Visit note, servo motor enquiry

The customer builds belt-driven pusher axes for a large packaging machine manufacturer, which reopens prices every January. They need a brushless AC servo motor with a 100 mm flange, an incremental encoder and two swivelling connectors. Volume is 10,000 a year. The axes are horizontal, so no brake.

- **Rating:** 1.58 Nm continuous, 3.61 Nm peak, 0.73 kW, 5000 rpm.
- **Drive, already chosen:** three-phase, 230 V, 4.9 A continuous and 14 A peak (amplitudes). It reads 2000 lines, index and commutation at 5 V, and a normally closed temperature contact.
- **Mounting, IEC 60072-1:** 100 mm bolt circle, 80 j6 pilot in a recess 3.5 mm deep, shaft end 16 j6 x 40 with a 5 mm key and M5 centre thread. The face runs true to the shaft within 0.08 mm. M6 bolts with standard washers go in from the motor's side.
- **Belt load:** 350 N at the middle of the shaft end, 20,000 h at 5000 rpm. Careless tensioning reaches 600 N. Short axial pushes reach 180 N.
- **Cables, existing:** M15 plugs, 9 contacts for power and 17 for feedback. Each must be able to leave toward the shaft, to its own side or to the rear.
- **Room, with connectors in any position:** 200 mm behind the mounting face, 95 mm wide, 80 mm above the shaft axis. The motor rides on a carriage: 3 kg at most.
- **Surroundings:** air to 40 C, aluminium plate 305 x 305 x 12.7 mm, carton dust, drips; IP 51. Some lines will add a standard shaft seal later.
- **Service:** the encoder must be replaceable without disturbing the bearings.
- **Price:** EUR 240 in the first year, then 2 % less each year, so works cost should start near EUR 150.

We have turning, milling, grinding, winding and assembly in house. Regular suppliers cover sheet metal, forgings, castings, extrusions, powder parts, plastics, rubber, springs, circuit boards, labels and coatings.

## Design

**What the belt does to the shaft**

The belt pulls 20 mm in front of the mounting face. With bearing centres 15 and 94 mm behind it, 350 N puts 350 x 114 / 79 = 505 N on the front bearing and 155 N on the rear. At 5000 rpm, 20,000 h is 6 billion turns. A 6003, rated near 6 kN, lasts under 7,000 h. A 6203, rated near 9.6 kN, gives (9600 / 505)³ = 6.9 billion turns, or 22,900 h; the spring's 90 N doesn't shorten it. The front bearing is therefore 17 x 40 x 12 mm; a 6201 gives (7000 / 265)³ = 18 billion turns at the rear, spring included.

The shaft is 42CrMo4. Its worst notches are the 16.4 mm ring groove in front of the bearing and the shoulder behind it. At the groove 600 N x 29 mm gives 40 MPa nominal, and the shoulder sees the same; a notch factor of 3 makes it 120 MPa, against a fatigue limit near 300 MPa even if annealed.

**Torque from 4.9 A**

A distributed winding would have end turns longer than the short stack. I take twelve teeth with one coil each, and eight poles. The stator is 78 mm outside with a 37.6 mm bore, which leaves room for a housing 86 mm wide.

Each phase has four coils of 74 turns in series. Torque is 3 x field x length x gap radius x turns x winding and skew factors x current: 3 x 0.93 T x 0.0254 m x 0.0184 m x 296 x 0.866 x 0.966 x 4.9 A = 1.58 Nm. So the gap needs about 0.93 T. Magnets 3.45 mm thick, with 1.17 T remanence when hot, give 1.17 x 3.45 / (3.45 + 0.84) = 0.94 T under their crowns. That is only 1 % over, too close to call. I estimate 1.6 Nm at 4.9 A and 4.1 Nm at 14 A.

At 5000 rpm the back voltage is 0.054 Vs x 2094 rad/s = 113 V peak. With the winding's own drop I estimate 150 V, against 187 V from the drive.

**Teeth wound one at a time**

In a one-piece stator the wire would enter through openings 1.6 mm wide, and the needle's path would take room from the copper. Separate tooth segments are wound from outside. Each coil side then holds 23 mm² of copper in 35 mm², provided that the layers nest neatly.

Undercut tongues lock the segments into a ring. Each segment has 51 stamped sheets of 0.5 mm M400-50A. Thinner sheet would lose less, but it costs more and needs more strokes, so the price aim decides for 0.5 mm. One glass-filled PBT insulator serves both ends of every tooth. Folded PPSU film lines the slots and closes over each coil.

**Two rows of magnets from one core**

A rotor with straight poles would cog every 15 degrees. I split the magnets into two rows, 7.5 degrees apart. Pockets turned 3.75 degrees from the keyway let two identical sintered cores stand back to back and make the whole shift, so one press tool serves both. Aramid bands 0.3 mm thick hold the magnets and leave a 0.5 mm gap to the stator.

**A tube between two castings**

Bare laminations clamped between shields would save the housing, but twelve open joints would let in dust and water. A cast housing would need draft along a long bore. An extruded 6063-T6 tube has a constant section, including the set-back corners that the mounting bolts need. A 12 mm washer clears them by 0.26 mm when centred.

The shields and cover are A380 die castings. At 10,000 a year the dies pay, and only the working faces and most holes need cutting. I allow about 0.5 mm of stock on those faces, with general draft of 1.5 degrees outside and 3 degrees on most cores. About 1.1 kg of aluminium would become 2.9 kg in iron and break the mass limit.

The hot housing shrinks onto the stator with 0.09 to 0.12 mm of interference. Aluminium outgrows steel by 0.09 mm over this diameter at 125 C, so the loosest fit loses its grip at about that point. A pin and epoxy potting also hold the stator.

**One bearing holds, the other floats**

The front bearing is fixed both ways, so axial pushes go straight into the flange and heat growth goes to the rear. There a wave spring follows the floating bearing. At 50 N/mm it gives 90 N at 2.0 mm height and 60 N at 2.6 mm. An O-ring stops the outer ring from creeping.

Both shields centre on spigots in 79 H7 registers. The front bore runs on ahead of the bearing and takes a 17 x 40 x 7 shaft seal later.

**The encoder's well**

A rigidly bolted encoder would fight the shaft's runout and growth. I clamp a hollow-shaft unit to the shaft and hold its case with a 0.15 mm spring tether. Tolerances and heat add up to 0.56 mm; I estimate that the tether gives 0.7 mm either way. Its slots allow 5 degrees of commutation trim either way.

The encoder sits in a well in the rear shield, behind the bearing. Two sockets on the stator's connection board reach through the well's floor, so no lead ends in the potting. The space between encoder and cover, 34 mm, is for the bowed leads. That costs length, but the plugs can be reached.

**Connectors and leads**

Two bought angled receptacles stand on a milled platform, 25 mm apart. Straight ones would need cable room above the motor. Each is rated to turn 180 degrees either way, though its neighbour stops it after 26 degrees inward. Outward, 180 degrees takes it from the shaft end to the rear. Power leads and earth rise through one silicone bush; encoder and temperature leads use the other. The earth lead is the longest, so it pulls taut last.

**Heat**

A phase has 1.44 ohm cold, so 1.5 x 1.44 x 4.9² = 52 W, or about 70 W hot. On the customer's plate I estimate the winding at 110 C at standstill torque and 115 C at 0.73 kW. Three switches in series, one on each phase, open at 130 C.

**Building and repair**

Segments are wound, slid together and soldered to the board. The hot housing goes over them and is potted. The rear shield follows. The finished rotor, already in the front shield, then runs in between centres against the magnets' pull. Connectors, plugs, encoder and cover follow, then the key and the nameplate.

To change an encoder, take off the cover, unplug it, lift the stopper and undo the centre screw and two tether screws. Trim the new one in its slots. The bearings stay as they are.

**Check against the brief**

- **Torque, power, speed:** to be tested. The estimate of 1.6 Nm has almost no margin over 1.58; the 4.1 Nm peak has more. If short, stack and magnets must grow.
- **Drive signals and temperature contact:** met: 2000 lines, index, commutation, 5 V; normally closed switches.
- **Belt load:** met for bearing fatigue, 22,900 h at 350 N; 600 N is carried. Whether the bearings' grease lasts as long in a warm motor is to be worked out from its maker's chart, then tested.
- **Axial 180 N:** met for short pushes: 270 N with the spring, against some 2,300 N, half the 6203's static rating. A steady outward pull together with full belt load would cut life to about 7,000 h.
- **Mounting sizes and bolt access:** sizes met, with a 2.8 mm pilot for the 3.5 mm recess. Bolt access is open: a washer pushed off centre can touch the housing, whose corners must go back 0.5 mm.
- **Runout of 0.08 mm:** missed at worst. Play in both spigots and the registers' position add up to 0.08 mm at the rear bearing, or 0.10 mm across the bolt circle. Both fits must be closer, then tested.
- **Cable directions:** met.
- **Room:** met by the motor itself, without the cables' plugs. 181.1 mm behind the face at the connectors' worst angle, 86.3 mm wide with the nameplate, 68.3 mm above the axis.
- **Mass:** 2.7 kg estimated, to be weighed.
- **40 C air:** to be tested.
- **IP 51:** to be tested. Without the optional seal, the bearing's own seals guard the shaft.
- **Later shaft seal, encoder service:** met; the bore leaves 7.8 mm for the 7 mm seal.
- **Cost:** not costed; to be summed against EUR 150 and the yearly 2 %. The extruded housing, die castings, 0.5 mm sheet, common insulator and common rotor core serve it.

design.py (build123d, millimetres) builds the pieces and their assembly, and ends with product, the parts list, where each made piece names the folder of its shop programs. Its other words: bodies: what moves as one, the first standing still; joins: how the copies of a body hold; joints: a tree, each at 0 in the pose drawn; holds_by: the pair that keeps a setting, or hand, or load; flexible: thin and springy; cables: drawn only; order: each copy with the way it comes from, and how far; show: about six seconds of the product at work; stands: false if it is held, hung or bolted down; mounted: what a wall, door or bench holds; in_place: wound, tied or threaded where it sits; carries: the load of its use; yearly: how many are made in a year; spec: the ratings, loads, sizes and flows of such a product; drives: what moves each axis; tools: tool points with their payload; tolerances: datums, sizes and fits that matter, by piece. Part 1 of 2:

FILE: design.py
"""Brushless AC servo motor, 100 mm flange, 230 V, 0.73 kW, with incremental encoder and two swivelling connectors.

Pieces on the motor's axis are drawn along z, which runs back from the mounting face; their y is up.
"""
from math import cos, lcm, pi, radians, sin, sqrt, tan

from build123d import *


# Mounting face: IEC 60072-1, 100 mm circle, 80 j6 pilot, 16 j6 x 40 shaft end with a DIN 6885 key and a DIN 332 M5 centre
FRAME, FLANGE_T, EAR_R = 86, 8.5, 6.5
BOLT_CIRCLE, BOLT_HOLE = 100, 7
PILOT_D, PILOT_H = 80, 2.8
SHAFT_D, SHAFT_END = 16, 40
KEY_W, KEY_L, KEYWAY_DEPTH = 5, 25, 3
KEYWAY_W = KEY_W - 0.03
HALF = FRAME / 2

# Front shield
RIM_R, STEP_R, HUB_R = 36.3, 30.3, 24.7
STEP_Z, POCKET_Z = 0.5, 11
RIB_W, PAD_D, PAD_R, PAD_ANGLE = 8, 4, 35, 9
SEAL_MOUTH_D, SEAL_SEAT_Z = 43, -0.6  # lead-in to the seat for the optional shaft seal, DIN 3760 17 x 40 x 7, which runs from here to the bore ring
PORT_A, PORT_B = 39.5, 25.6  # the screws' distances from the two middle planes
NOTCH_R, NOTCH_Z, NOTCH_START = 4, 4.5, 16
FRONT_BORE, FRONT_OD, FRONT_W = 17, 40, 12  # bearing 6203
FRONT_BEARING_Z = 9
FRONT_SHOULDER_Z = FRONT_BEARING_Z + FRONT_W
FRONT_SHOULDER_D, FRONT_HUB_R, FRONT_HUB_END, RIB_CORE_R, EAR_CORE_R = 35, 23.7, FRONT_SHOULDER_Z + 3, 32.5, 41.2
BORE_RING_T, BORE_GROOVE_D, BORE_GROOVE_W = 1.75, 42.5, 1.85  # DIN 472, 40 mm

# Die castings
STOCK, DRAFT, CORE_DRAFT, CAST_R, SMALL_CAST_R = 0.5, 1.5, 3, 0.8, 0.5  # machining stock, draft outside and inside, corner radii

# Housing
HOUSING_END, RELIEF, CORNER_R = 141, 29.1, 3  # the relieved corners clear an ISO 7089 M6 washer under each mounting bolt
FLUTE_FROM, FLUTE_AT, FLUTE_TO, FLUTE_DEPTH = 10.5, 16.5, 22, 3.7
HOUSING_L = HOUSING_END - FLANGE_T
PROFILE_BORE, STATOR_D, REGISTER_D = 76.5, 78, 79
STATOR_SEAT_FIT = [-0.021, 0.009]  # 78 K7, which keeps its grip on the stator when the housing is hot
SPIGOT_D, SPIGOT_L = REGISTER_D - 0.02, 6  # the middle of 79 g6, in registers of H7: they hold the shaft square to the mounting face
CORD, GLAND_DEPTH, GLAND_W, GLAND_Z = 1.5, 1.12, 2, 2  # O-ring and its groove, which starts GLAND_Z from the joint
DOWEL_D, DOWEL_L, DOWEL_DEPTH = 2.5, 6, 4  # coiled spring pins, which bottom in the housing
DOWEL_SLIP, DOWEL_SOCKET = 2.9, DOWEL_L - DOWEL_DEPTH + 0.5  # their holes in the shields: the pins clock, the spigots centre
FRONT_DOWEL, REAR_DOWEL = (20.5, -39.7), (PORT_A, -PORT_B)
FRONT_SCREWS = [(i * a, j * b) for a, b in ((PORT_A, PORT_B), (PORT_B, PORT_A)) for i, j in ((1, 1), (-1, 1), (-1, -1), (1, -1))]
REAR_SCREWS = FRONT_SCREWS[4:]
SCREW_HOLE, PORT_THREAD = 3.4, 10
LOCK_FLUTE_AT, LOCK_FLUTE_D, LOCK_RING = 36.9, 4, (79.5, 72, 75)  # four flutes and a ring groove (diameter, from, to) that the potting keys into

# Rear shield, from its joint with the housing
REAR_FLANGE_T, REAR_L = 3.5, 24
SLOPE_FRONT, SLOPE_REAR = 60, 58.5  # x + y on the sloping faces
LOBE_FRONT, LOBE_REAR, LOBE_R = 21.5, 19, 2
PLATFORM_Y, PLATFORM_HALF = 44, 22
WELL_D, WELL_FLOOR, FLOOR_T, FLOOR_HOLE = 76, -37, 3, 25
REAR_BORE, REAR_OD, REAR_W = 12, 32, 10  # bearing 6201
REAR_HUB_D, REAR_HUB_END, SPRING_H, SPRING_BITE = 39, -53, 2, 0.1
SPRING_GROOVE_D, SPRING_GROOVE_W, CREEP_GROOVE_D = 33, 3, 34.5  # grooves in the rear seat: one keeps the wave spring and lets it follow the bearing, one has an O-ring against creep
FLOOR_FACE_D, WINDOW_PLAY = 67.2, 0.75  # the turned part of the floor, and the room round the stator's sockets
TETHER_SCREWS, EARTH_AT, BOSS_D, BOSS_END = [(28.5, 0), (-28.5, 0)], (0, -27), 8.2, -47
COVER_SCREWS = [(i * 38.6, j * 15.5) for i, j in ((1, 1), (-1, 1), (-1, -1), (1, -1))]
COVER_T, CROWN_H, COVER_PILOT_D, COVER_PILOT_L = 3, 2.5, WELL_D - 0.06, 5
COVER_SCREW_L, COVER_THREAD, PRY_NOTCH = 10, 8.5, (7, 2, 1.5)  # M3 screws; a notch for a blade: wide, deep, high
COVER_Z = HOUSING_END + REAR_L
FLOOR_Z = HOUSING_END + WELL_FLOOR
REAR_BEARING_Z = FLOOR_Z - FLOOR_T - SPRING_H - REAR_W

# Connectors: M15 x 1 angled receptacles, 9 and 17 contacts
SWIVEL_X, SWIVEL_Z, WIRE_HOLE = 12.5, 154.5, 8.5
SWIVEL_OUT, SWIVEL_IN = 232, 26  # degrees that each turns until it meets its neighbour
WIRE_HOLE_DEPTH, BASE_THREAD, BUSH_BORE, BUSH_L = 13, 3.7, 7.2, 23
BASE_W, BASE_T, BASE_PITCH, BASE_RECESS = 17, 5, 12.4, 2
ELBOW_D, ELBOW_H, ELBOW_NOSE = 14.4, 16.5, 10.5
BARREL_D, BARREL_BORE, BARREL_L = 15, 12.4, 15
INSERT_BACK, NECK_R, NECK_END, SWIVEL_RING_Z, SWIVEL_SEAL_Z = 8.5, 5.55, 10.3, 6.3, 8.6
POWER_PIN_D, SIGNAL_PIN_D, SIGNAL_FACE = 1, 0.6, 11
SHROUD_L, EARTH_PIN_ANGLE = 2, 135
POWER_PINS = [(2.1, 2.1), (-2.1, 2.1), (-2.1, -2.1), (2.1, -2.1)]
SPARE_PINS = [(0, 0), (4.4, 0), (0, 4.4), (-4.4, 0), (0, -4.4)]
SIGNAL_PINS = [(0, 0)] + [(r * sin(2 * pi * k / n), r * cos(2 * pi * k / n)) for r, n in ((2.1, 5), (4, 11)) for k in range(n)]  # contacts 1 to 17, from the middle outward
ENCODER_CONTACTS = {1: "white", 2: "blue", 3: "pink", 4: "purple", 5: "brown", 6: "grey", 9: "red", 10: "black", 15: "orange", 16: "white", 17: "blue"}  # and their leads' colours
SWITCH_CONTACTS = (13, 14)  # for the switch plug's two ways

# Stator: 12 teeth, 4 coils of 74 turns in each phase, star. With the magnets at 100 C it gives 1.6 Nm at 4.9 A and 4.1 Nm at 14 A;
# at 5000 rpm and rated torque a phase needs 150 V peak of the 187 V that a 230 V drive has. On its rating plate of 305 x 305 x 12.7
# it sheds 90 W with the winding near 110 C in air of 40 C; the thermal switches open at 130 C
TEETH, SHEETS, SHEET_T, STACK_Z = 12, 51, 0.5, 43
STACK_L = SHEETS * SHEET_T
STACK_END = STACK_Z + STACK_L
STATOR_BORE, SHRINK = 37.6, 0.1  # the heated housing shrinks onto the ring of segments
TOOTH_W, SHOE_W, SHOE_X, TOOTH_X, YOKE_X = 6.6, 8.2, 19.3, 20.3, 33
TONGUE_AT, TONGUE_R, TONGUE_OUT, TONGUE_PLAY, PEG_X, PEG_D = 36.2, 1, 0.6, 0.02, 35.3, 2  # the undercut tongues lock the segments into a ring
STATOR_PIN_D, STATOR_PIN_L, STATOR_PIN_Z, BACK_GROOVE = 2, 5, STACK_END - 4, (2.1, 37.8)  # a pin in the housing clocks the stator by a groove (width, floor)
LINER_T, LINER_LAP, FLAP_X, FLAP_GAP = 0.25, 2.5, 21, 0.03  # the liner stands LINER_LAP past each end of the stack
COIL_X, COIL_BUILD, COIL_SLOPE, WIRE_D = (22, 32.5), 1.95, 180 / TEETH, 0.63  # the build at the inner end, which grows with the slot
CORE_W, SADDLE_R = TOOTH_W + 2 * LINER_T, 1.2
SADDLE_H = LINER_LAP + SADDLE_R
WALL_T, WALL_W, WALL_H, POST_W, POST_H, BOARD_PEG = 3.6, 14.8, 9.5, 5.2, 12, (1.9, 4)  # the insulator's outer wall
PIN_AT, PIN_D, PIN_L, PIN_DEPTH, PIN_GRIP, WRAP_H = (35, 4.8), 1, 8.5, 3, 0.01, 1.9  # terminal pins, whose knurled feet bite into their holes, and the turns of wire round each
BOARD_OD, BOARD_ID, BOARD_T, BOARD_Z = 74.6, 40, 1.6, STACK_END + POST_H
BOARD_TOP = BOARD_Z + BOARD_T
PIN_HOLE_PLAY, PEG_HOLE = 0.3, 2
PHASE_TEETH, SWITCH_TEETH = (2, 3, 4), (5, 6, 7)  # each phase's first tooth, and the tooth that carries its thermal switch
SWITCH_SIZE, SWITCH_X, SWITCH_TAIL_D, SWITCH_TAILS = (10, 5.4, 3), 27.4, 0.7, [(22.8, -1.5), (22.8, 1.5)]
SOCKET_X, SOCKET_T, SOCKET_H, SOCKET_DEPTH, GRIP_H = 25.6, 7, 24, 9, 10  # two sockets stand on the board and reach through the rear shield's floor
SOCKETS = {"Phase": (2, 16, 1.1, [(SOCKET_X, y) for y in (-5, 0, 5)]), "Switch": (4, 8, SWITCH_TAIL_D, SWITCH_TAILS)}  # tooth, width, diameter and places of the tails
POTTING_FROM, POTTING_TO = 26, 85.5

# Rotor: 8 poles in two rows, half a cogging period apart. With the magnets' crowned faces that leaves 0.02 Nm of cogging, peak to peak
POLES, MAGNET_T, MAGNET_W, MAGNET_L, MAGNET_CROWN, BAND_T, BOND = 8, 3.45, 11, 12.7, 13, 0.3, 0.05
SKEW = 180 / lcm(TEETH, POLES)
CORE_FLATS, CORE_RIB_D, CORE_BORE, CORE_RIM_D, CORE_RIM_T, CORE_L = 29, 32.6, 20, 34, 3, STACK_L / 2
ROTOR_KEY, ROTOR_KEYWAY, HUB_KEYWAY = (4, 25), 2.5, 1.8  # DIN 6885 A: width and length, depth in the shaft and in the cores
ROTOR_D = CORE_FLATS + 2 * (BOND + MAGNET_T)
SEAL_LAND_D, SHOULDER_D = FRONT_BORE - 0.05, 16.5  # the shaft seal's land, 17 h11, and where its lead-in starts
COLLAR_D, NECK_D, STUB_D, STUB_END, STUB_FLAT, STUB_FLAT_L = 23, 16, 8, 122, 3.5, 10
FRONT_RING = (16.4, 1.2, 1.3)  # shaft ring SW 17: groove diameter, thickness, groove width
CORE_RING, REAR_RING = (19.2, 1.2, 1.3), (11.5, 1, 1.1)  # SW 20 and DIN 471, 12 mm
CORE_RING_Z = STACK_END + CORE_RIM_T + 0.2  # the cores are bonded against the collar; their ring leaves room for their sintered lengths
SHAFT_HOLES = {"tip": (5, 13, 17, 8), "stub": (4, 10, 13, 5.4)}  # thread, its length, drilled depth, mouth of the 60 degree centre

# Encoder and its tether, from the encoder's front face
ENCODER_Z, ENCODER_D, ENCODER_BASE, ENCODER_L, ENCODER_HUB_L, CAP_HOLE = 111, 40, 9, 22, 15, 10
ENCODER_SCREWS = [(13 * cos(radians(a)), 13 * sin(radians(a))) for a in (90, 210, 330)]
ENCODER_BOARD, SOCKET_FLOOR, PLUG_X, PLUG_SIZE = 12, 6.2, -12.5, (4, 16, 7)
TETHER_T, TETHER_R, TETHER_W, TETHER_D, TETHER_HOLE = 0.15, 1.2, 14, 31, 16
TETHER_LEG_X, TETHER_TIP_X, TETHER_SLOT, TETHER_SCREW_HOLE = 23.5, 32.3, (3.4, 5), 2.2
TETHER_H = ENCODER_Z - FLOOR_Z

# Small parts
FRONT_BALLS, REAR_BALLS = (FRONT_BORE, FRONT_OD, FRONT_W, 24.4, 6.75), (REAR_BORE, REAR_OD, REAR_W, 18.4, 6)  # each bearing, its inner shoulder and its balls
SHIELD_SEAL, COVER_SEAL, CREEP_RING, SMALL_SEAL = (76, CORD), (73, CORD), (31.5, CORD), (9.5, 1)  # O-rings
BASE_GLAND, WASHER_T, LUG_T, LUG_L, LUG_ANGLE = 0.78, 0.5, 0.8, 13, 20
POWER_LEAD_D, SWITCH_LEAD_D, SIGNAL_LEAD_D = 1.7, 0.9, 0.7  # over the PTFE insulation
BOW_Y, BOW_Z, BUNDLE = 22, 146.5, 0.7  # centre of the leads' bow under the connectors, and their spacing there against the contacts'
LABEL_SIZE, LABEL_R, LABEL_Z = (18, 70, 0.25), 2, 75

ON_FLOOR = (Align.CENTER, Align.CENTER, Align.MIN)
TAP_DRILL = {2: 1.6, 3: 2.5, 4: 3.3, 5: 4.2}


def lean(height, angle=DRAFT):
    return height * tan(radians(angle))


def outline(corners, plane=Plane.XY):
    """A face through corners (u, v), or (u, v, radius) where one is rounded."""
    with BuildSketch(plane) as sketch:
        with BuildLine():
            Polyline([c[:2] for c in corners], close=True)
        make_face()
        for u, v, radius in (c for c in corners if len(c) > 2):
            fillet(sketch.vertices().sort_by_distance((u, v, 0))[0], radius)
    return sketch.sketch


def section(corners):
    """Half a section through the z axis, from corners (radius, z)."""
    return outline(corners, Plane.XZ)


def ring_section(bore, outside, z0, z1):
    return section([(bore / 2, z0), (outside / 2, z0), (outside / 2, z1), (bore / 2, z1)])


def both_sides(right):
    """Corners of the right half, and their mirror images."""
    return right + [(-c[0], *c[1:]) for c in reversed(right)]


def all_quarters(quarter):
    return both_sides([(c[0], -c[1], *c[2:]) for c in reversed(quarter)] + quarter)


def blind_hole(d, depth, thread=0, length=0):
    """What a drill, and a tap after it, take out from z = 0 toward +z."""
    mouth = [(thread / 2, 0), (thread / 2, length), (d / 2, length)] if thread else [(d / 2, 0)]
    with BuildPart() as hole:
        revolve(section([(0, 0), *mouth, (d / 2, depth), (0, depth + lean(d / 2, 20))]), Axis.Z)
    return hole.part


def tapped_hole(thread, length, extra=2):
    return blind_hole(TAP_DRILL[thread], length + extra, thread, length)


def level_edges(part, z):
    """The edges that lie in the plane at z."""
    return part.edges().filter_by(lambda edge: all(abs(edge.position_at(t).Z - z) < 0.001 for t in (0, 0.3, 0.6)))


def facing_front(z):
    return Location((0, 0, z), (180, 0, 0))


# ---------------------------------------------------------------- shields, housing and cover

def housing_corners():
    flute = [(HALF, FLUTE_FROM, 1), (HALF - FLUTE_DEPTH, FLUTE_AT, 1), (HALF, FLUTE_TO, 1)]
    return all_quarters(flute + lobe_corners())


def lobe_corners():
    return [(HALF, RELIEF, CORNER_R), (RELIEF, RELIEF, CORNER_R), (RELIEF, HALF, CORNER_R)]


def notch_corners(grow):
    """The recess round the front screw at (PORT_A, PORT_B)."""
    r, out = NOTCH_R + grow, HALF + 3
    start = NOTCH_START - grow * sqrt(2)
    return [(out, start - 3), (out, PORT_B + r + 1), (PORT_A - r, PORT_B + r + 0.5, r), (PORT_A - r, start + HALF - PORT_A + r, r - 1)]


def front_casting():
    face, back, tip = -STOCK, FLANGE_T + STOCK, -PILOT_H - STOCK
    spigot_end, seat_end = FLANGE_T + SPIGOT_L, FRONT_SHOULDER_Z - STOCK
    slope = lean(POCKET_Z - STEP_Z, CORE_DRAFT)
    with BuildPart() as shield:
        # square flange with four ears
        with BuildSketch(Plane.XY.offset(back)):
            RectangleRounded(FRAME, FRAME, EAR_R)
        extrude(amount=face - back, taper=DRAFT)
        Hole(PILOT_D / 2 - 1.5)
        # pilot, stepped pocket, bearing hub and spigot
        revolve(section([
            (SEAL_MOUTH_D / 2 - STOCK, tip), (HUB_R, tip), (HUB_R + 0.2, STEP_Z, CAST_R), (STEP_R, STEP_Z, CAST_R),
            (STEP_R + slope, POCKET_Z, CAST_R), (RIM_R - slope - 0.2, POCKET_Z, CAST_R), (RIM_R, tip),
            (PILOT_D / 2 + STOCK, tip), (PILOT_D / 2 + STOCK + 0.1, face, CAST_R), (PILOT_D / 2 + 1.5, face), (SPIGOT_D / 2 + STOCK + 0.15, back), (SPIGOT_D / 2 + STOCK, spigot_end),
            (FRONT_HUB_R + 0.3, spigot_end), (FRONT_HUB_R, FRONT_HUB_END, CAST_R), (FRONT_SHOULDER_D / 2 - 0.4, FRONT_HUB_END),
            (FRONT_SHOULDER_D / 2 - 0.6, seat_end), (FRONT_OD / 2 - 0.9, seat_end, CAST_R), (FRONT_OD / 2 - 0.3, SEAL_SEAT_Z)]), Axis.Z)
        # four ribs, each with two ejector pads
        root = RIB_W / 2 + lean(POCKET_Z + 1 - tip, CORE_DRAFT)
        rib = outline([(-RIB_W / 2, tip), (RIB_W / 2, tip), (root, POCKET_Z + 1), (-root, POCKET_Z + 1)], Plane.YZ.offset(HUB_R - 1.5))
        with PolarLocations(0, 4, 45):
            add(Solid.extrude(rib.face(), (RIM_R - HUB_R + 3, 0, 0)))
        fillet([edge for edge in shield.edges(Select.NEW) if edge.center().Z > tip + 0.1], SMALL_CAST_R)
        for side in (-PAD_ANGLE, PAD_ANGLE):
            with Locations((0, 0, STOCK - PILOT_H)), PolarLocations(PAD_R, 4, 45 + side):
                Cone(PAD_D / 2, PAD_D / 2 + 0.6, POCKET_Z + PILOT_H, align=ON_FLOOR)
        # coring behind the step and the ribs
        revolve(section([(FRONT_HUB_R + 0.3, spigot_end), (FRONT_HUB_R + 0.8, STEP_Z + 5, CAST_R), (STEP_R - 2.6, STEP_Z + 5, CAST_R), (STEP_R - 2, spigot_end)]), Axis.Z, mode=Mode.SUBTRACT)
        with BuildSketch(Plane.XY.offset(spigot_end)):
            with PolarLocations(RIB_CORE_R, 4, 45):
                SlotOverall(6, 4)
        extrude(amount=STEP_Z + 1.5 - spigot_end, taper=CORE_DRAFT, mode=Mode.SUBTRACT)
        fillet(level_edges(shield, STEP_Z + 1.5), CAST_R)
        # coring behind the ears, which the housing covers
        with BuildSketch(Plane.XY.offset(back)):
            with PolarLocations(0, 4):
                SlotArc(Edge.make_circle(EAR_CORE_R, start_angle=17, end_angle=73), 2)
        extrude(amount=-3.5, taper=CORE_DRAFT, mode=Mode.SUBTRACT)
        fillet(level_edges(shield, back - 3.5), SMALL_CAST_R)
        # eight screw recesses
        with BuildPart(mode=Mode.PRIVATE) as notch:
            loft([outline(notch_corners(0), Plane.XY.offset(NOTCH_Z)), outline(notch_corners(0.25), Plane.XY.offset(face))])
            fillet(level_edges(notch, NOTCH_Z), SMALL_CAST_R)
            mirror(about=Plane.XZ)
        with PolarLocations(0, 4):
            add(notch.part, mode=Mode.SUBTRACT)
        # cored mounting holes, each with a chamfer
        with Locations((0, 0, face)), PolarLocations(BOLT_CIRCLE / 2, 4, 45):
            Cone(BOLT_HOLE / 2 - 0.25, BOLT_HOLE / 2 - 0.75, back - face, align=ON_FLOOR, mode=Mode.SUBTRACT)
            Cone(BOLT_HOLE / 2 + STOCK + 0.4, BOLT_HOLE / 2 - 1, STOCK + 1.4, align=ON_FLOOR, mode=Mode.SUBTRACT)
    return shield.part


def spigot_edge(d, joint, way, length=SPIGOT_L):
    """Corners (radius, z) of a spigot from its root to its tip, with the O-ring groove and the lead-in."""
    r, root = d / 2, d / 2 - GLAND_DEPTH
    steps = [(r, 0), (r, GLAND_Z), (root, GLAND_Z), (root, GLAND_Z + GLAND_W), (r, GLAND_Z + GLAND_W), (r, length - 0.5), (r - 0.5, length)]
    return [(radius, joint + way * z) for radius, z in steps]


def pilot_edge():
    return [(PILOT_D / 2 - 0.5, -PILOT_H), (PILOT_D / 2, 0.5 - PILOT_H), (PILOT_D / 2, 0)]


def front_bore():
    """Corners (radius, z): the lead-in, one bore of 40 H7 for the shaft seal and the bonded bearing, and the shoulder."""
    seat, shoulder = FRONT_OD / 2 + 0.01, FRONT_SHOULDER_D / 2
    return [(SEAL_MOUTH_D / 2, -PILOT_H), (seat, SEAL_SEAT_Z), (seat, FRONT_SHOULDER_Z), (shoulder, FRONT_SHOULDER_Z), (shoulder, FRONT_HUB_END)]


def make_front_shield():
    far, tip = FRAME, -PILOT_H
    with BuildPart() as shield:
        add(front_casting())
        # mounting face, pilot, bore and ring groove
        revolve(section([(0, tip - 1), (far, tip - 1), (far, 0), *pilot_edge()[::-1], *front_bore(), (0, FRONT_HUB_END)]), Axis.Z, mode=Mode.SUBTRACT)
        revolve(ring_section(FRONT_BORE, BORE_GROOVE_D, FRONT_BEARING_Z - BORE_GROOVE_W, FRONT_BEARING_Z), Axis.Z, mode=Mode.SUBTRACT)
        # joint face and spigot
        revolve(section([(far, FLANGE_T), *spigot_edge(SPIGOT_D, FLANGE_T, 1), (far, FLANGE_T + SPIGOT_L)]), Axis.Z, mode=Mode.SUBTRACT)
        with PolarLocations(BOLT_CIRCLE / 2, 4, 45):
            Hole(BOLT_HOLE / 2)
        with Locations(FRONT_SCREWS):
            Hole(SCREW_HOLE / 2)
        with Locations(Pos(*FRONT_DOWEL) * facing_front(FLANGE_T)):
            add(blind_hole(DOWEL_SLIP, DOWEL_SOCKET), mode=Mode.SUBTRACT)
    return shield.part


def housing_bore():
    """Corners (radius, z) of the bore: front register, shoulder, stator seat, rear register."""
    r, seat, seat_end = REGISTER_D / 2, STACK_Z - FLANGE_T, POTTING_TO + 2 - FLANGE_T
    front = [(r + 0.4, 0), (r, 1), (r, SPIGOT_L + 1), (PROFILE_BORE / 2, SPIGOT_L + 1)]
    rear = [(PROFILE_BORE / 2, seat), (STATOR_D / 2, seat), (STATOR_D / 2, seat_end), (r, seat_end + 2), (r, HOUSING_L - 1), (r + 0.4, HOUSING_L)]
    return front, rear


def profile_bore():
    with BuildSketch() as bore:
        Circle(PROFILE_BORE / 2)
        with PolarLocations(LOCK_FLUTE_AT, 4):
            Circle(LOCK_FLUTE_D / 2)
    return bore.sketch


def lock_ring(start):
    """The ring groove's section, for a piece that starts at z = start."""
    d, z0, z1 = LOCK_RING
    return ring_section(PROFILE_BORE, d, z0 - start, z1 - start)


def make_housing():
    front, rear = housing_bore()
    with BuildPart() as housing:
        extrude(outline(housing_corners()) - profile_bore(), amount=HOUSING_L, dir=(0, 0, 1))
        revolve(section([(0, 0), *front, (0, front[-1][1])]), Axis.Z, mode=Mode.SUBTRACT)
        revolve(section([(0, rear[0][1]), *rear, (0, HOUSING_L)]), Axis.Z, mode=Mode.SUBTRACT)
        revolve(lock_ring(FLANGE_T), Axis.Z, mode=Mode.SUBTRACT)
        with Locations(FRONT_SCREWS + [Pos(*at) * facing_front(HOUSING_L) for at in REAR_SCREWS]):
            add(tapped_hole(3, PORT_THREAD), mode=Mode.SUBTRACT)
        with Locations(FRONT_DOWEL, Pos(*REAR_DOWEL) * facing_front(HOUSING_L)):
            add(blind_hole(DOWEL_D, DOWEL_DEPTH), mode=Mode.SUBTRACT)
        # reamed hole for the stator's pin, under the nameplate
        with Locations(Plane.YZ.offset(HALF)), Locations((0, STATOR_PIN_Z - FLANGE_T)):
            Hole(STATOR_PIN_D / 2, STATOR_PIN_L)
    return housing.part


def rear_corners(z, stock=0.0):
    """The rear shield's outline at z: side lobes, sloping faces, and the connector platform."""
    t, back = (z - REAR_FLANGE_T) / (REAR_L - REAR_FLANGE_T), lean(z - REAR_FLANGE_T, 2)
    slope, lobe = SLOPE_FRONT + t * (SLOPE_REAR - SLOPE_FRONT) - 0.5, LOBE_FRONT + t * (LOBE_REAR - LOBE_FRONT)
    side, top = HALF - 0.3 - back, PLATFORM_HALF + 0.4 - back
    quarter = [(side, lobe, LOBE_R), (slope - lobe, lobe, 1), (top, slope - top, 1)]
    lower = [(c[0], -c[1], c[2]) for c in reversed(quarter)]
    return both_sides([(slope - side, -side, 3), *lower[1:], *quarter, (top, PLATFORM_Y + stock) if stock else (top, PLATFORM_Y - back + lean(REAR_L - REAR_FLANGE_T, 2), 1)])


def rear_casting():
    joint, end, mouth = -STOCK, REAR_L + STOCK, WELL_D / 2 - STOCK
    step_r, cup_r, underside, floor = mouth - lean(end - 2, 1.3), SPIGOT_D / 2 - 3.4, WELL_FLOOR - FLOOR_T, WELL_FLOOR + STOCK
    with BuildPart() as shield:
        # flange with the housing's lobes, and the body behind it
        with BuildPart(mode=Mode.PRIVATE) as flange:
            extrude(outline(all_quarters(lobe_corners()), Plane.XY.offset(REAR_FLANGE_T)), amount=REAR_FLANGE_T - joint, dir=(0, 0, -1), taper=DRAFT)
        add(flange.part)
        loft([outline(rear_corners(z, STOCK), Plane.XY.offset(z)) for z in (REAR_FLANGE_T, end)], ruled=True)
        # spigot, cup and bearing hub
        revolve(section([
            (0, 0), (SPIGOT_D / 2 + 2, 0), (SPIGOT_D / 2 + 2, joint), (SPIGOT_D / 2 + STOCK + 0.15, joint, CAST_R), (SPIGOT_D / 2 + STOCK, -SPIGOT_L), (SPIGOT_D / 2 - 0.9, -SPIGOT_L),
            (SPIGOT_D / 2 - 0.9 - lean(-SPIGOT_L - underside, 1.2), underside, 3), (REAR_HUB_D / 2 + 0.4, underside, 1), (REAR_HUB_D / 2, REAR_HUB_END, CAST_R), (0, REAR_HUB_END)]), Axis.Z)
        # bosses for the tether and the earth lug, each tied to the hub
        with BuildSketch(Plane.XY.offset(underside + 1)):
            with Locations(*TETHER_SCREWS, EARTH_AT):
                Circle(BOSS_D / 2)
            with PolarLocations(REAR_HUB_D / 2 + 2.5, 3, 180, 270):
                Rectangle(8, 3.5)
        extrude(amount=BOSS_END - underside - 1, taper=2)
        fillet([edge for edge in shield.edges(Select.NEW) if edge.center().Z > BOSS_END + 1], SMALL_CAST_R)
        # encoder well, cored bearing seat and a window for each of the stator's sockets
        revolve(section([
            (0, end), (mouth, end), (step_r, 2, 2), (cup_r, -1, 2), (cup_r - lean(-1 - floor, 1.6), floor, 1.5), (FLOOR_HOLE / 2 - 0.4, floor), (FLOOR_HOLE / 2 - 0.6, underside - STOCK),
            (REAR_OD / 2 - 0.9, underside - STOCK, CAST_R), (REAR_OD / 2 - 0.3, REAR_HUB_END), (0, REAR_HUB_END)]), Axis.Z, mode=Mode.SUBTRACT)
        with BuildSketch(Plane.XY.offset(underside)):
            for tooth, width, _, _ in SOCKETS.values():
                with PolarLocations(SOCKET_X, 1, tooth * 360 / TEETH):
                    RectangleRounded(SOCKET_T + 2 * WINDOW_PLAY, width + 2 * WINDOW_PLAY, 1.2)
        extrude(amount=floor - underside, taper=-CORE_DRAFT, mode=Mode.SUBTRACT)
        # a slide cores the platform: a lead for each wire hole, and pockets that the connectors cover
        with BuildSketch(platform().offset(STOCK)):
            with GridLocations(2 * SWIVEL_X, 0, 2, 1):
                Circle(WIRE_HOLE / 2 - 0.3)
                with GridLocations(0, BASE_W - 2.3, 1, 2):
                    SlotOverall(7, 2.2)
        extrude(amount=-5.5, taper=2, mode=Mode.SUBTRACT)
        fillet(shield.edges(Select.LAST).group_by(Axis.Y)[0], SMALL_CAST_R)
    return shield.part


def platform():
    """The connectors' seat on the rear shield: x as the shield's, z out of the metal."""
    return Plane((0, PLATFORM_Y, SWIVEL_Z - HOUSING_END), x_dir=(1, 0, 0), z_dir=(0, 1, 0))


def rear_seat():
    """Corners (radius, z) of the floating bearing's seat."""
    seat, underside = REAR_OD / 2 + 0.01, WELL_FLOOR - FLOOR_T
    return [(seat + 0.5, REAR_HUB_END), (seat, REAR_HUB_END + 0.5), (seat, underside), (FLOOR_HOLE / 2, underside), (FLOOR_HOLE / 2, WELL_FLOOR)]


def seat_grooves():
    """Diameter, from and to of the grooves in that seat: for the wave spring, and for the O-ring round the bearing."""
    underside, middle = WELL_FLOOR - FLOOR_T, REAR_BEARING_Z + REAR_W / 2 - HOUSING_END
    return [(SPRING_GROOVE_D, underside - SPRING_GROOVE_W, underside), (CREEP_GROOVE_D, middle - GLAND_W / 2, middle + GLAND_W / 2)]


def well_mouth():
    """Corners (radius, z) of the bore that takes the cover."""
    r, land = WELL_D / 2, REAR_L - COVER_PILOT_L - 0.5
    return [(r + 0.4, REAR_L), (r, REAR_L - 1), (r, land), (r - 1, land - 1)]


def make_rear_shield():
    far = FRAME
    with BuildPart() as shield:
        add(rear_casting())
        # joint face, spigot and bearing seat
        revolve(section([(far, 0), *spigot_edge(SPIGOT_D, 0, -1), (far, -SPIGOT_L)]), Axis.Z, mode=Mode.SUBTRACT)
        revolve(section([(0, REAR_HUB_END), *rear_seat(), (0, WELL_FLOOR)]), Axis.Z, mode=Mode.SUBTRACT)
        for d, z0, z1 in seat_grooves():
            revolve(ring_section(REAR_OD, d, z0, z1), Axis.Z, mode=Mode.SUBTRACT)
        # turned floor under the tether and the earth lug, and face and bore for the cover
        revolve(section([(0, WELL_FLOOR), (FLOOR_FACE_D / 2, WELL_FLOOR, 0.4), (FLOOR_FACE_D / 2, WELL_FLOOR + 2), (0, WELL_FLOOR + 2)]), Axis.Z, mode=Mode.SUBTRACT)
        revolve(section([(0, REAR_L + 1), (far, REAR_L + 1), (far, REAR_L), *well_mouth(), (0, well_mouth()[-1][1])]), Axis.Z, mode=Mode.SUBTRACT)
        with Locations(REAR_SCREWS):
            Hole(SCREW_HOLE / 2)
        with Locations(REAR_DOWEL):
            Hole(DOWEL_SLIP / 2)
        with Locations([Pos(*at) * facing_front(REAR_L) for at in COVER_SCREWS]):
            add(tapped_hole(3, COVER_THREAD), mode=Mode.SUBTRACT)
        for thread, places in ((3, TETHER_SCREWS), (4, [EARTH_AT])):
            with Locations([(*at, BOSS_END) for at in places]):
                Cylinder(thread / 2, WELL_FLOOR - BOSS_END, align=ON_FLOOR, mode=Mode.SUBTRACT)
        # connector platform
        with Locations(platform()):
            Box(FRAME, FRAME, 2, align=ON_FLOOR, mode=Mode.SUBTRACT)
            with GridLocations(2 * SWIVEL_X, 0, 2, 1):
                Hole(WIRE_HOLE / 2, WIRE_HOLE_DEPTH)
                with GridLocations(BASE_PITCH, BASE_PITCH, 2, 2), Locations(facing_front(0)):
                    add(tapped_hole(2, BASE_THREAD, 1), mode=Mode.SUBTRACT)
    return shield.part


def pry_notches():
    # two notches in the cover's joint face, top and bottom, where a blade lifts it off its O-ring
    width, depth, height = PRY_NOTCH
    rim = [corner[1] for corner in rear_corners(REAR_L)]
    with BuildPart() as notches:
        with BuildSketch(Plane.XY.offset(-STOCK)):
            with Locations((0, max(rim) - depth + HALF / 2), (0, min(rim) + depth - HALF / 2)):
                RectangleRounded(width, HALF, 1)
        extrude(amount=STOCK + height, taper=CORE_DRAFT)
    return notches.part


def cover_casting():
    # a shallow cap on a round pilot
    r, tip = COVER_PILOT_D / 2, -COVER_PILOT_L
    with BuildPart() as cover:
        loft([outline(rear_corners(REAR_L + z), Plane.XY.offset(z)) for z in (-STOCK, COVER_T)], ruled=True)
        revolve(section([(0, tip), (r + STOCK, tip), (r + STOCK + 0.15, -STOCK, CAST_R), (r + 1.8, -STOCK), (r, COVER_T), (r - 2.5, COVER_T, 1), (r - 3.5, COVER_T + CROWN_H, 2), (0, COVER_T + CROWN_H)]), Axis.Z)
        revolve(section([(0, tip), (r - 3.5, tip), (r - 3.9, 0, 2), (r - 6, COVER_T, 1.5), (0, COVER_T)]), Axis.Z, mode=Mode.SUBTRACT)
        with Locations([(*at, -STOCK) for at in COVER_SCREWS]):
            Cone(1.65, 1.85, COVER_T + STOCK, align=ON_FLOOR, mode=Mode.SUBTRACT)
        add(pry_notches(), mode=Mode.SUBTRACT)
    return cover.part


def make_rear_cover():
    with BuildPart() as cover:
        add(cover_casting())
        revolve(section([(FRAME, 0), *spigot_edge(COVER_PILOT_D, 0, -1, COVER_PILOT_L), (FRAME, -COVER_PILOT_L)]), Axis.Z, mode=Mode.SUBTRACT)
    return cover.part


def make_nameplate():
    with BuildPart() as plate:
        with BuildSketch():
            RectangleRounded(*LABEL_SIZE[:2], LABEL_R)
        extrude(amount=LABEL_SIZE[2])
    return plate.part


# ---------------------------------------------------------------- stator, one tooth along +x

def on_joint(radius, side, out=0.0):
    """A point on the face where two segments meet, or so far past it, counterclockwise."""
    a = side * pi / TEETH
    return radius * cos(a) - out * sin(a), radius * sin(a) + out * cos(a)


def lamination_sketch():
    r, root = (STATOR_D + SHRINK) / 2, lean(YOKE_X, 180 / TEETH)
    half = [(0, SHOE_W / 2), (SHOE_X, SHOE_W / 2), (TOOTH_X, TOOTH_W / 2), (YOKE_X, TOOTH_W / 2, 2 * LINER_T), (YOKE_X, root), on_joint(2 * r, 1)]
    with BuildSketch() as sheet:
        add(outline([(c[0], -c[1], *c[2:]) for c in half] + half[::-1]))
        Circle(r, mode=Mode.INTERSECT)
        Circle(STATOR_BORE / 2, mode=Mode.SUBTRACT)
        for side, radius, mode in ((1, TONGUE_R, Mode.ADD), (-1, TONGUE_R + TONGUE_PLAY, Mode.SUBTRACT)):
            with Locations(on_joint(TONGUE_AT, side, TONGUE_OUT)):
                Circle(radius, mode=mode)
            fillet(sheet.vertices().sort_by_distance((*on_joint(TONGUE_AT, side), 0))[:2], SHEET_T / 2)
        with Locations((PEG_X, 0)):
            Circle(PEG_D / 2, mode=Mode.SUBTRACT)
        with Locations((BACK_GROOVE[1], 0)):
            RectangleRounded(2 * STATOR_PIN_D, BACK_GROOVE[0], SHEET_T / 2, align=(Align.MIN, Align.CENTER), mode=Mode.SUBTRACT)
    return sheet.sketch


def make_lamination():
    with BuildPart() as lamination:
        extrude(lamination_sketch(), amount=SHEET_T, dir=(0, 0, 1))
    return lamination.part


def liner_line(depth):
    """Corners of the liner's section, so far under its outer face: tooth flank, yoke, and the flap that closes over the coil and parts it from the next phase."""
    x, y, off = YOKE_X - depth, TOOTH_W / 2 + depth, FLAP_GAP + depth
    return [(TOOTH_X, y), (x, y), (x, lean(x, 180 / TEETH) - off / cos(pi / TEETH)), on_joint(FLAP_X / cos(pi / TEETH), 1, -off)]


def make_slot_liner():
    outer, inner = ([a, (*b, 2 * LINER_T - depth), (*c, 2 * LINER_T - depth), d] for depth in (0, LINER_T) for a, b, c, d in [liner_line(depth)])
    with BuildPart() as liner:
        extrude(outline(outer + inner[::-1], Plane.XY.offset(-LINER_LAP)), amount=STACK_L + 2 * LINER_LAP, dir=(0, 0, 1))
    return liner.part


def pin_places(z):
    return [(PIN_AT[0], side * PIN_AT[1], z) for side in (-1, 1)]


def make_insulator(holes=True):
    with BuildPart() as insulator:
        # saddle under the end turns, which the two liners lap
        extrude(outline(both_sides([(TOOTH_W / 2, 0), (TOOTH_W / 2, SADDLE_H, SADDLE_R - LINER_T)]), Plane.YZ.offset(TOOTH_X)), amount=YOKE_X - TOOTH_X + 1, dir=(1, 0, 0))
        # inner coil guide, above the liners' ends
        with BuildSketch(Plane.XY.offset(LINER_LAP + 0.1)):
            with Locations((TOOTH_X, 0)):
                Rectangle(COIL_X[0] - TOOTH_X, 10.2, align=(Align.MIN, Align.CENTER))
        extrude(amount=4.4, taper=1)
        # outer wall, and the post on it that carries the board
        for width, height in ((WALL_W, WALL_H), (POST_W, POST_H)):
            with BuildSketch():
                with Locations((YOKE_X, 0)):
                    Rectangle(WALL_T, width, align=(Align.MIN, Align.CENTER))
            extrude(amount=height, taper=1)
        # a pointed peg finds the board before the pins do, another goes into the stack
        revolve(outline([(PIN_AT[0] + r, POST_H + z) for r, z in ((0, 0), (BOARD_PEG[0] / 2, 0), (BOARD_PEG[0] / 2 - 0.04, BOARD_PEG[1] - 1), (0.5, BOARD_PEG[1]), (0, BOARD_PEG[1]))], Plane.XZ), Axis((PIN_AT[0], 0, 0), (0, 0, 1)))
        with Locations(Pos(PEG_X, 0) * facing_front(0)):
            Cone(PEG_D / 2 - 0.02, PEG_D / 2 - 0.08, 2.5, align=ON_FLOOR)
        if holes:
            with Locations(pin_places(WALL_H)):
                Hole((PIN_D - PIN_GRIP) / 2, PIN_DEPTH)
    return insulator.part


def make_pin(d, length, lead):
    with BuildPart() as pin:
        Cylinder(d / 2, length, align=ON_FLOOR)
        chamfer(pin.edges().filter_by(GeomType.CIRCLE), lead)
    return pin.part


def coil_outline(build):
    with BuildSketch(Plane.YZ.offset(COIL_X[0])) as turn:
        with Locations((0, STACK_L / 2)):
            RectangleRounded(CORE_W + 2 * build, STACK_L + 2 * (SADDLE_H + build), SADDLE_R + build)
    return turn.sketch


def make_coil(hollow=True):
    # 74 turns, each end wrapped round its terminal pin, drawn as one body
    wrap_z = STACK_L + WALL_H
    with BuildPart() as coil:
        extrude(coil_outline(COIL_BUILD), amount=COIL_X[1] - COIL_X[0], taper=-COIL_SLOPE)
        with Locations(pin_places(wrap_z)):
            Cylinder(PIN_D / 2 + WIRE_D, WRAP_H, align=ON_FLOOR)
        for x, y, z in pin_places(wrap_z + WRAP_H - 0.7):
            with BuildSketch(Plane((x - PIN_D / 2 - 0.2, y, z), z_dir=(-1, 0, -1))):
                Circle(WIRE_D / 2)
            extrude(amount=WIRE_D + 4)
        if hollow:
            extrude(coil_outline(0), amount=COIL_X[1] - COIL_X[0], mode=Mode.SUBTRACT)
            with Locations(pin_places(wrap_z)):
                Cylinder(PIN_D / 2 + 0.02, WRAP_H, align=ON_FLOOR, mode=Mode.SUBTRACT)
    return coil.part


def at_tooth(tooth, x, y=0.0):
    a = 2 * pi * tooth / TEETH
    return x * cos(a) - y * sin(a), x * sin(a) + y * cos(a)


def board_holes():
    """Each kind of hole in the board: diameter, and the places."""
    return {"pin": (PIN_D + PIN_HOLE_PLAY, [at_tooth(k, x, y) for k in range(TEETH) for x, y, _ in pin_places(0)]),
            "peg": (PEG_HOLE, [at_tooth(k, PIN_AT[0]) for k in range(TEETH)]),
            "switch": (SWITCH_TAIL_D + PIN_HOLE_PLAY, [at_tooth(k, *tail) for k in SWITCH_TEETH for tail in SWITCH_TAILS]),
            **{kind: (d + PIN_HOLE_PLAY, [at_tooth(tooth, *tail) for tail in tails]) for kind, (tooth, _, d, tails) in SOCKETS.items()}}


def make_connection_board():
    with BuildPart() as board:
        with BuildSketch():
            Circle(BOARD_OD / 2)
            Circle(BOARD_ID / 2, mode=Mode.SUBTRACT)
            for d, places in board_holes().values():
                with Locations(places):
                    Circle(d / 2, mode=Mode.SUBTRACT)
        extrude(amount=BOARD_T)
    return board.part


def make_thermal_switch():
    # it hangs from the board by its two tails and lies flat on the end turns; z = 0 is the stack's end
    end_turn = SADDLE_H + COIL_BUILD + lean(SWITCH_X - COIL_X[0], COIL_SLOPE)
    with BuildPart() as switch:
        with Locations(Location((SWITCH_X, 0, end_turn), (0, -COIL_SLOPE, 0))):
            Box(*SWITCH_SIZE, align=ON_FLOOR)
        with Locations([(*tail, end_turn) for tail in SWITCH_TAILS]):
            Cylinder(SWITCH_TAIL_D / 2, POST_H + BOARD_T + 1 - end_turn, align=ON_FLOOR)
    return switch.part


def plug_nose(width):
    """The keyed section that a plug and its socket share."""
    with BuildSketch() as nose:
        with Locations((SOCKET_X, 0)):
            Rectangle(SOCKET_T - 2, width - 2)
            Rectangle(SOCKET_T / 2 - 0.4, 2, align=(Align.MIN, Align.CENTER))
    return nose.sketch


def make_socket(tooth, width, tail_d, tails):
    # closed underneath, so that the potting stays out of its contacts; z = 0 is the board's top
    with BuildPart() as socket:
        with Locations((SOCKET_X, 0)):
            Box(SOCKET_T, width, SOCKET_H, align=ON_FLOOR)
        chamfer(level_edges(socket, SOCKET_H), 0.3)
        extrude(Pos(0, 0, SOCKET_H) * plug_nose(width), amount=-SOCKET_DEPTH, mode=Mode.SUBTRACT)
        with Locations([(*tail, -BOARD_T - 1) for tail in tails]):
            Cylinder(tail_d / 2, BOARD_T + 1, align=ON_FLOOR)
    return socket.part


def make_plug(tooth, width, tail_d, tails):
    with BuildPart() as plug:
        extrude(plug_nose(width), amount=-SOCKET_DEPTH)
        chamfer(level_edges(plug, -SOCKET_DEPTH), 0.3)
        with Locations((SOCKET_X, 0)):
            Box(SOCKET_T, width, GRIP_H, align=ON_FLOOR)
    return plug.part


def liner_places():
    return [Location(), Location((0, 0, STACK_L), (180, 0, 0))]


def insulator_places():
    return [facing_front(0), Pos(0, 0, STACK_L)]


def on_tooth(tooth, z):
    return Location((0, 0, z), (0, 0, tooth * 360 / TEETH))


def make_potting():
    # epoxy poured under vacuum round a mandrel: it buries end turns, pins, board and switches
    # the films of it between wire and liner are left out
    front, rear, r, board = POTTING_FROM - STACK_Z, POTTING_TO - STACK_Z, STATOR_BORE / 2, BOARD_Z - STACK_Z
    with BuildPart(mode=Mode.PRIVATE) as tooth:
        extrude(outline([(r - 1, -SHOE_W / 2), (SHOE_X, -SHOE_W / 2), (TOOTH_X, -TOOTH_W / 2), (TOOTH_X, TOOTH_W / 2), (SHOE_X, SHOE_W / 2), (r - 1, SHOE_W / 2)]), amount=STACK_L, dir=(0, 0, 1))
        with Locations((TOOTH_X, 0, -LINER_LAP)):
            Box(COIL_X[0] - TOOTH_X, CORE_W, STACK_L + 2 * LINER_LAP, align=(Align.MIN, Align.CENTER, Align.MIN))
        with Locations(insulator_places()):
            add(make_insulator(holes=False))
        add(make_coil(hollow=False))
        with Locations(pin_places(STACK_L + WALL_H)):
            Cylinder(PIN_D / 2, PIN_L - PIN_DEPTH, align=ON_FLOOR)
    with BuildPart() as potting:
        extrude(profile_bore(), amount=front)
        Cylinder(STATOR_D / 2, rear, align=ON_FLOOR)
        revolve(lock_ring(STACK_Z), Axis.Z)
        Hole(r)
        # room of the yoke and of the lined slots
        for inner, outer, lap in ((YOKE_X, STATOR_D, 0), (FLAP_X, YOKE_X, LINER_LAP)):
            with BuildSketch(Plane.XY.offset(-lap)):
                RegularPolygon(outer, TEETH, major_radius=False, rotation=180 / TEETH)
                RegularPolygon(inner, TEETH, major_radius=False, rotation=180 / TEETH, mode=Mode.SUBTRACT)
            extrude(amount=STACK_L + 2 * lap, mode=Mode.SUBTRACT)
        with PolarLocations(0, TEETH):
            add(tooth.part, mode=Mode.SUBTRACT)
        revolve(ring_section(BOARD_ID, BOARD_OD, board, board + BOARD_T), Axis.Z, mode=Mode.SUBTRACT)
        with Locations([on_tooth(k, STACK_L) for k in SWITCH_TEETH]):
            add(make_thermal_switch(), mode=Mode.SUBTRACT)
        for socket in SOCKETS.values():
            with Locations(on_tooth(socket[0], board + BOARD_T)):
                add(make_socket(*socket), mode=Mode.SUBTRACT)
    return potting.part


# ---------------------------------------------------------------- rotor

def shaft_seats():
    """The ground seats: diameter, from, to."""
    return {"end": (SHAFT_D, -SHAFT_END, 0), "land": (SEAL_LAND_D, 0, FRONT_BEARING_Z - FRONT_RING[2]), "front": (FRONT_BORE + 0.01, FRONT_BEARING_Z, FRONT_SHOULDER_Z),
            "core": (CORE_BORE - 0.02, STACK_Z - CORE_RIM_T, STACK_END + CORE_RIM_T + 3), "rear": (REAR_BORE + 0.01, REAR_BEARING_Z, ENCODER_Z - 1), "stub": (STUB_D - 0.02, ENCODER_Z - 1, STUB_END)}


def shaft_corners(stock=0.0):
    """Corners (radius, z) from the tip to the collar, and from the encoder's end to the collar."""
    end, land, front, core, rear, stub = ((d / 2 + stock, z0, z1) for d, z0, z1 in shaft_seats().values())
    collar, shoulder, neck = COLLAR_D / 2, SHOULDER_D / 2 + stock, NECK_D / 2
    drive = [(end[0] - 0.5, end[1]), (end[0], end[1] + 0.5), (end[0], end[2]), (shoulder, 0), (land[0], lean(land[0] - shoulder, 75)), (land[0], land[2]), (front[0], front[1]),
             (front[0], front[2]), (collar - 0.3, front[2]), (collar, front[2] + 0.3)]
    back = [(stub[0] - 0.5, stub[2]), (stub[0], stub[2] - 0.5), (stub[0], stub[1]), (rear[0] - 0.5, rear[2]), (rear[0], rear[2] - 0.5), (rear[0], rear[1]), (neck - 0.3, rear[1]), (neck, rear[1] - 0.3),
            (neck, core[2] + 1), (core[0] - 0.4, core[2] + 1), (core[0], core[2]), (core[0], core[1]), (collar - 0.3, core[1]), (collar, core[1] - 0.3)]
    return drive, back


def ring_grooves():
    """Diameter, from and to of the grooves for the three shaft rings."""
    core, rear = CORE_RING_Z, REAR_BEARING_Z + REAR_W
    return [(FRONT_RING[0], FRONT_BEARING_Z - FRONT_RING[2], FRONT_BEARING_Z), (CORE_RING[0], core, core + CORE_RING[2]), (REAR_RING[0], rear, rear + REAR_RING[2])]


def centre_hole(thread, length, depth, mouth):
    with BuildPart() as hole:
        add(blind_hole(TAP_DRILL[thread], depth, thread, length))
        Cone(mouth / 2, 0, lean(mouth / 2, 60), align=ON_FLOOR)
    return hole.part


def make_shaft():
    drive, back = shaft_corners()
    with BuildPart() as shaft:
        revolve(section([(0, -SHAFT_END), *drive, *back[::-1], (0, STUB_END)]), Axis.Z)
        for d, z0, z1 in ring_grooves():
            revolve(ring_section(d, COLLAR_D, z0, z1), Axis.Z, mode=Mode.SUBTRACT)
        with Locations((0, 0, -SHAFT_END)):
            add(centre_hole(*SHAFT_HOLES["tip"]), mode=Mode.SUBTRACT)
        with Locations(facing_front(STUB_END)):
            add(centre_hole(*SHAFT_HOLES["stub"]), mode=Mode.SUBTRACT)
        # keyway, open at the tip
        with BuildSketch(Plane.YZ.offset(SHAFT_D / 2 - KEYWAY_DEPTH)):
            with Locations((0, -SHAFT_END)):
                SlotOverall(2 * KEY_L, KEYWAY_W, rotation=90)
        extrude(amount=KEYWAY_DEPTH + 1, mode=Mode.SUBTRACT)
        # in line with it, the keyway that clocks the poles and the flat that clocks the encoder
        with BuildSketch(Plane.YZ.offset(CORE_BORE / 2 - ROTOR_KEYWAY)):
            with Locations((0, STACK_Z + CORE_L)):
                SlotOverall(ROTOR_KEY[1], ROTOR_KEY[0], rotation=90)
        extrude(amount=ROTOR_KEYWAY, mode=Mode.SUBTRACT)
        with Locations((STUB_FLAT, 0, STUB_END)):
            Box(STUB_D, STUB_D, STUB_FLAT_L, align=(Align.MIN, Align.CENTER, Align.MAX), mode=Mode.SUBTRACT)
    return shaft.part

def make_key():
    with BuildPart() as key:
        with BuildSketch(Plane.YZ):
            SlotOverall(2 * KEY_L, KEY_W, rotation=90)
        extrude(amount=KEY_W)
        split(bisect_by=Plane.XY)
        chamfer(key.faces().sort_by(Axis.X)[-1].edges(), 0.25)
    return key.part


def make_rotor_key():
    width, length = ROTOR_KEY
    with BuildPart() as key:
        with BuildSketch(Plane.YZ):
            SlotOverall(length, width, rotation=90)
        extrude(amount=width)
        chamfer(key.faces().sort_by(Axis.X)[-1].edges(), 0.2)
    return key.part


def pole_places():
    """The poles stand half the skew from the keyway: two like cores, back to back on one key, give the whole of it."""
    return PolarLocations(0, POLES, SKEW / 2)


def core_outline():
    """A pocket between two ribs places each magnet."""
    with BuildSketch() as pockets:
        Circle(CORE_RIB_D / 2)
        with pole_places(), Locations((CORE_FLATS / 2, 0)):
            Rectangle(MAGNET_T, MAGNET_W + 2 * BOND, align=(Align.MIN, Align.CENTER), mode=Mode.SUBTRACT)
    return pockets.sketch


def core_bore(stock=0.0):
    with BuildSketch() as bore:
        Circle(CORE_BORE / 2 - stock)
        RectangleRounded(CORE_BORE / 2 + HUB_KEYWAY, ROTOR_KEY[0] + 0.04, 0.2, align=(Align.MIN, Align.CENTER))
    return bore.sketch


def make_rotor_core(stock=0.0):
    # the magnets stop against the rim; the two cores' rims are the rotor's two balancing planes
    r = CORE_BORE / 2
    with BuildPart() as core:
        extrude(core_outline(), amount=CORE_L)
        with Locations(facing_front(0)):
            Cylinder(CORE_RIM_D / 2, CORE_RIM_T, align=ON_FLOOR)
        extrude(core_bore(stock), amount=STACK_L, both=True, mode=Mode.SUBTRACT)
        with Locations((0, 0, -CORE_RIM_T), facing_front(CORE_L)):
            Cone(r + 0.4, r, 0.4, align=ON_FLOOR, mode=Mode.SUBTRACT)
    return core.part


def magnet_outline(grow=0.0):
    with BuildSketch() as loaf:
        with Locations((ROTOR_D / 2 - MAGNET_CROWN, 0)):
            Circle(MAGNET_CROWN + grow)
        with Locations((ROTOR_D / 2 - MAGNET_T, 0)):
            Rectangle(2 * MAGNET_T, MAGNET_W + 2 * grow, align=(Align.MIN, Align.CENTER), mode=Mode.INTERSECT)
    return loaf.sketch


def make_magnet():
    with BuildPart() as magnet:
        extrude(magnet_outline(), amount=MAGNET_L)
    return magnet.part


def make_ring(bore, outside, height):
    with BuildPart() as ring:
        revolve(ring_section(bore, outside, 0, height), Axis.Z)
    return ring.part


def make_rotor_band():
    # yarn wound over one row of magnets, with the epoxy that fills between their crowns
    with BuildPart() as band:
        with BuildSketch():
            Circle(ROTOR_D / 2 + BAND_T)
            Circle(CORE_RIM_D / 2, mode=Mode.SUBTRACT)
            with pole_places():
                add(magnet_outline(BOND / 2), mode=Mode.SUBTRACT)
        extrude(amount=MAGNET_L)
    return band.part


# ---------------------------------------------------------------- standard parts

def make_inner_ring(bore, outside, width, shoulder, ball):
    with BuildPart() as ring:
        revolve(section([(bore / 2, 0, 0.6), (shoulder / 2, 0), (shoulder / 2, width), (bore / 2, width, 0.6)]), Axis.Z)
        with Locations((0, 0, width / 2)):
            Torus((bore + outside) / 4, ball / 2 + 0.02, mode=Mode.SUBTRACT)
    return ring.part


def make_outer_ring(bore, outside, width, shoulder, ball):
    pitch = (bore + outside) / 4
    land, lip = 2 * pitch - shoulder / 2, 2 * pitch - shoulder / 2 + 0.5
    with BuildPart() as ring:
        revolve(section([(land, 1), (lip, 1), (lip, 0), (outside / 2, 0, 0.6), (outside / 2, width, 0.6), (lip, width), (lip, width - 1), (land, width - 1)]), Axis.Z)
        with Locations((0, 0, width / 2)):
            Torus(pitch, ball / 2 + 0.02, mode=Mode.SUBTRACT)
    return ring.part


def make_balls(bore, outside, width, shoulder, ball):
    pitch = (bore + outside) / 4
    with BuildPart() as balls:
        revolve(ring_section(2 * pitch - 2, 2 * pitch + 2, width / 2 - 0.5, width / 2 + 0.5), Axis.Z)
        with Locations((0, 0, width / 2)), PolarLocations(pitch, 8):
            Sphere(ball / 2)
    return balls.part


def make_bearing_seal(bore, outside, width, shoulder, ball):
    return make_ring(shoulder + 0.2, bore + outside - shoulder + 1, 0.7)


def make_bore_ring():
    # DIN 472, 40 x 1.75
    r = BORE_GROOVE_D / 2
    with BuildPart() as ring:
        with BuildSketch():
            Circle(r)
            with Locations((0, 0.6)):
                Circle(r - 3.3, mode=Mode.SUBTRACT)
            with PolarLocations(r - 3.2, 2, 75, 60):
                Circle(2.5)
                Circle(1.1, mode=Mode.SUBTRACT)
            with Locations((0, r)):
                Rectangle(6, 12, mode=Mode.SUBTRACT)
        extrude(amount=BORE_RING_T)
    return ring.part


def make_shaft_ring(groove, thickness, width, eyes=False):
    r = groove / 2
    with BuildPart() as ring:
        with BuildSketch():
            Circle(r + width)
            if eyes:
                with PolarLocations(r + 1.7, 2, 72, 72):
                    Circle(1.6)
                    Circle(0.8, mode=Mode.SUBTRACT)
            Circle(r, mode=Mode.SUBTRACT)
            with Locations((0, r)):
                Rectangle(1.4, 8, mode=Mode.SUBTRACT)
        extrude(amount=thickness)
    return ring.part


def make_wave_spring():
    # three waves, 3.8 high when free, drawn a little into the bearing's ring and the floor; it is split, and opens into its groove
    thickness, steps, gap = 0.4, 36, radians(12)
    rise = (SPRING_H + 2 * SPRING_BITE - thickness) / 2
    angles = [gap / 2 + (2 * pi - gap) * k / steps for k in range(steps + 1)]
    wave = [Edge.make_spline([Vector(r * cos(a), r * sin(a), rise * (1 + cos(3 * a))) for a in angles]) for r in (13.5, SPRING_GROOVE_D / 2 - 0.1)]
    with BuildPart() as spring:
        add(Solid.extrude(Face.make_surface_from_curves(*wave), (0, 0, thickness)))
    return spring.part


def make_o_ring(bore, cord):
    with BuildPart() as ring:
        Torus((bore + cord) / 2, cord / 2)
    return ring.part


def make_lead_bush():
    # lines the connector's neck and the hole under it, and ends inside the well
    r, bore = WIRE_HOLE / 2 + 0.1, BUSH_BORE / 2
    with BuildPart() as bush:
        revolve(section([(bore, -BUSH_L, 0.3), (r - 0.3, -BUSH_L), (r, 1 - BUSH_L), (r, 0), (r + 0.7, 0), (r + 0.7, 0.7), (bore, 0.7, 0.4)]), Axis.Z)
    return bush.part


def make_stopper():
    # shuts the encoder's cap over the turning centre screw
    r = CAP_HOLE / 2
    with BuildPart() as stopper:
        revolve(section([(0, -1.8), (r - 0.3, -1.8), (r + 0.4, -1), (r, -1), (r, 0), (r + 1.2, 0), (r + 1.2, 1, 0.6), (0, 1)]), Axis.Z)
    return stopper.part


def make_cap_screw(d, length):
    head, key = {2: (3.8, 1.5), 3: (5.5, 2.5), 4: (7, 3)}[d]
    with BuildPart() as screw:
        revolve(section([(0, -length), (0.38 * d, -length), (d / 2, 0.12 * d - length), (d / 2, 0), (head / 2, 0), (head / 2, 0.9 * d), (head / 2 - 0.08 * d, d), (0, d)]), Axis.Z)
        with BuildSketch(Plane.XY.offset(d)):
            RegularPolygon(key / 2, 6, major_radius=False)
        extrude(amount=-0.55 * d, mode=Mode.SUBTRACT)
    return screw.part


def make_button_screw(length):
    # ISO 7380, M3
    with BuildPart() as screw:
        revolve(section([(0, -length), (1.14, -length), (1.5, 0.36 - length), (1.5, 0), (2.85, 0), (2.85, 0.25), (2.6, 0.66), (1.25, 1.65), (0, 1.65)]), Axis.Z)
        with BuildSketch(Plane.XY.offset(1.65)):
            RegularPolygon(1, 6, major_radius=False)
        extrude(amount=-1.1, mode=Mode.SUBTRACT)
    return screw.part


def cross_recess(head, top):
    with BuildSketch(Plane.XY.offset(top)) as cross:
        Rectangle(0.55 * head, 0.12 * head)
        Rectangle(0.12 * head, 0.55 * head)
    return cross.sketch


def make_pan_screw(d, length, head, height):
    with BuildPart() as screw:
        revolve(section([(0, -length), (0.38 * d, -length), (d / 2, 0.12 * d - length), (d / 2, 0), (head / 2, 0), (head / 2, height, 0.55 * height), (0, height)]), Axis.Z)
        extrude(cross_recess(head, height), amount=-0.55 * height, mode=Mode.SUBTRACT)
    return screw.part


def make_dowel():
    # 2.7 across when free, and drawn nearly closed to its hole; the coil is drawn as a tube
    r, lead = DOWEL_D / 2 + 0.04, 0.6
    with BuildPart() as dowel:
        revolve(section([(0.75, 0), (r - 0.15, 0), (r, lead), (r, DOWEL_L - lead), (r - 0.15, DOWEL_L), (0.75, DOWEL_L)]), Axis.Z)
    return dowel.part


def make_earth_lug():
    with BuildPart() as lug:
        with BuildSketch():
            Circle(4)
            Rectangle(LUG_L - 2, 3, align=(Align.MIN, Align.CENTER))
            Circle(2.15, mode=Mode.SUBTRACT)
        extrude(amount=LUG_T)
        with BuildSketch(Plane.YZ.offset(LUG_L)):
            with Locations((0, 1.7)):
                Circle(1.6)
                Circle(0.85, mode=Mode.SUBTRACT)
        extrude(amount=-5.5)
    return lug.part
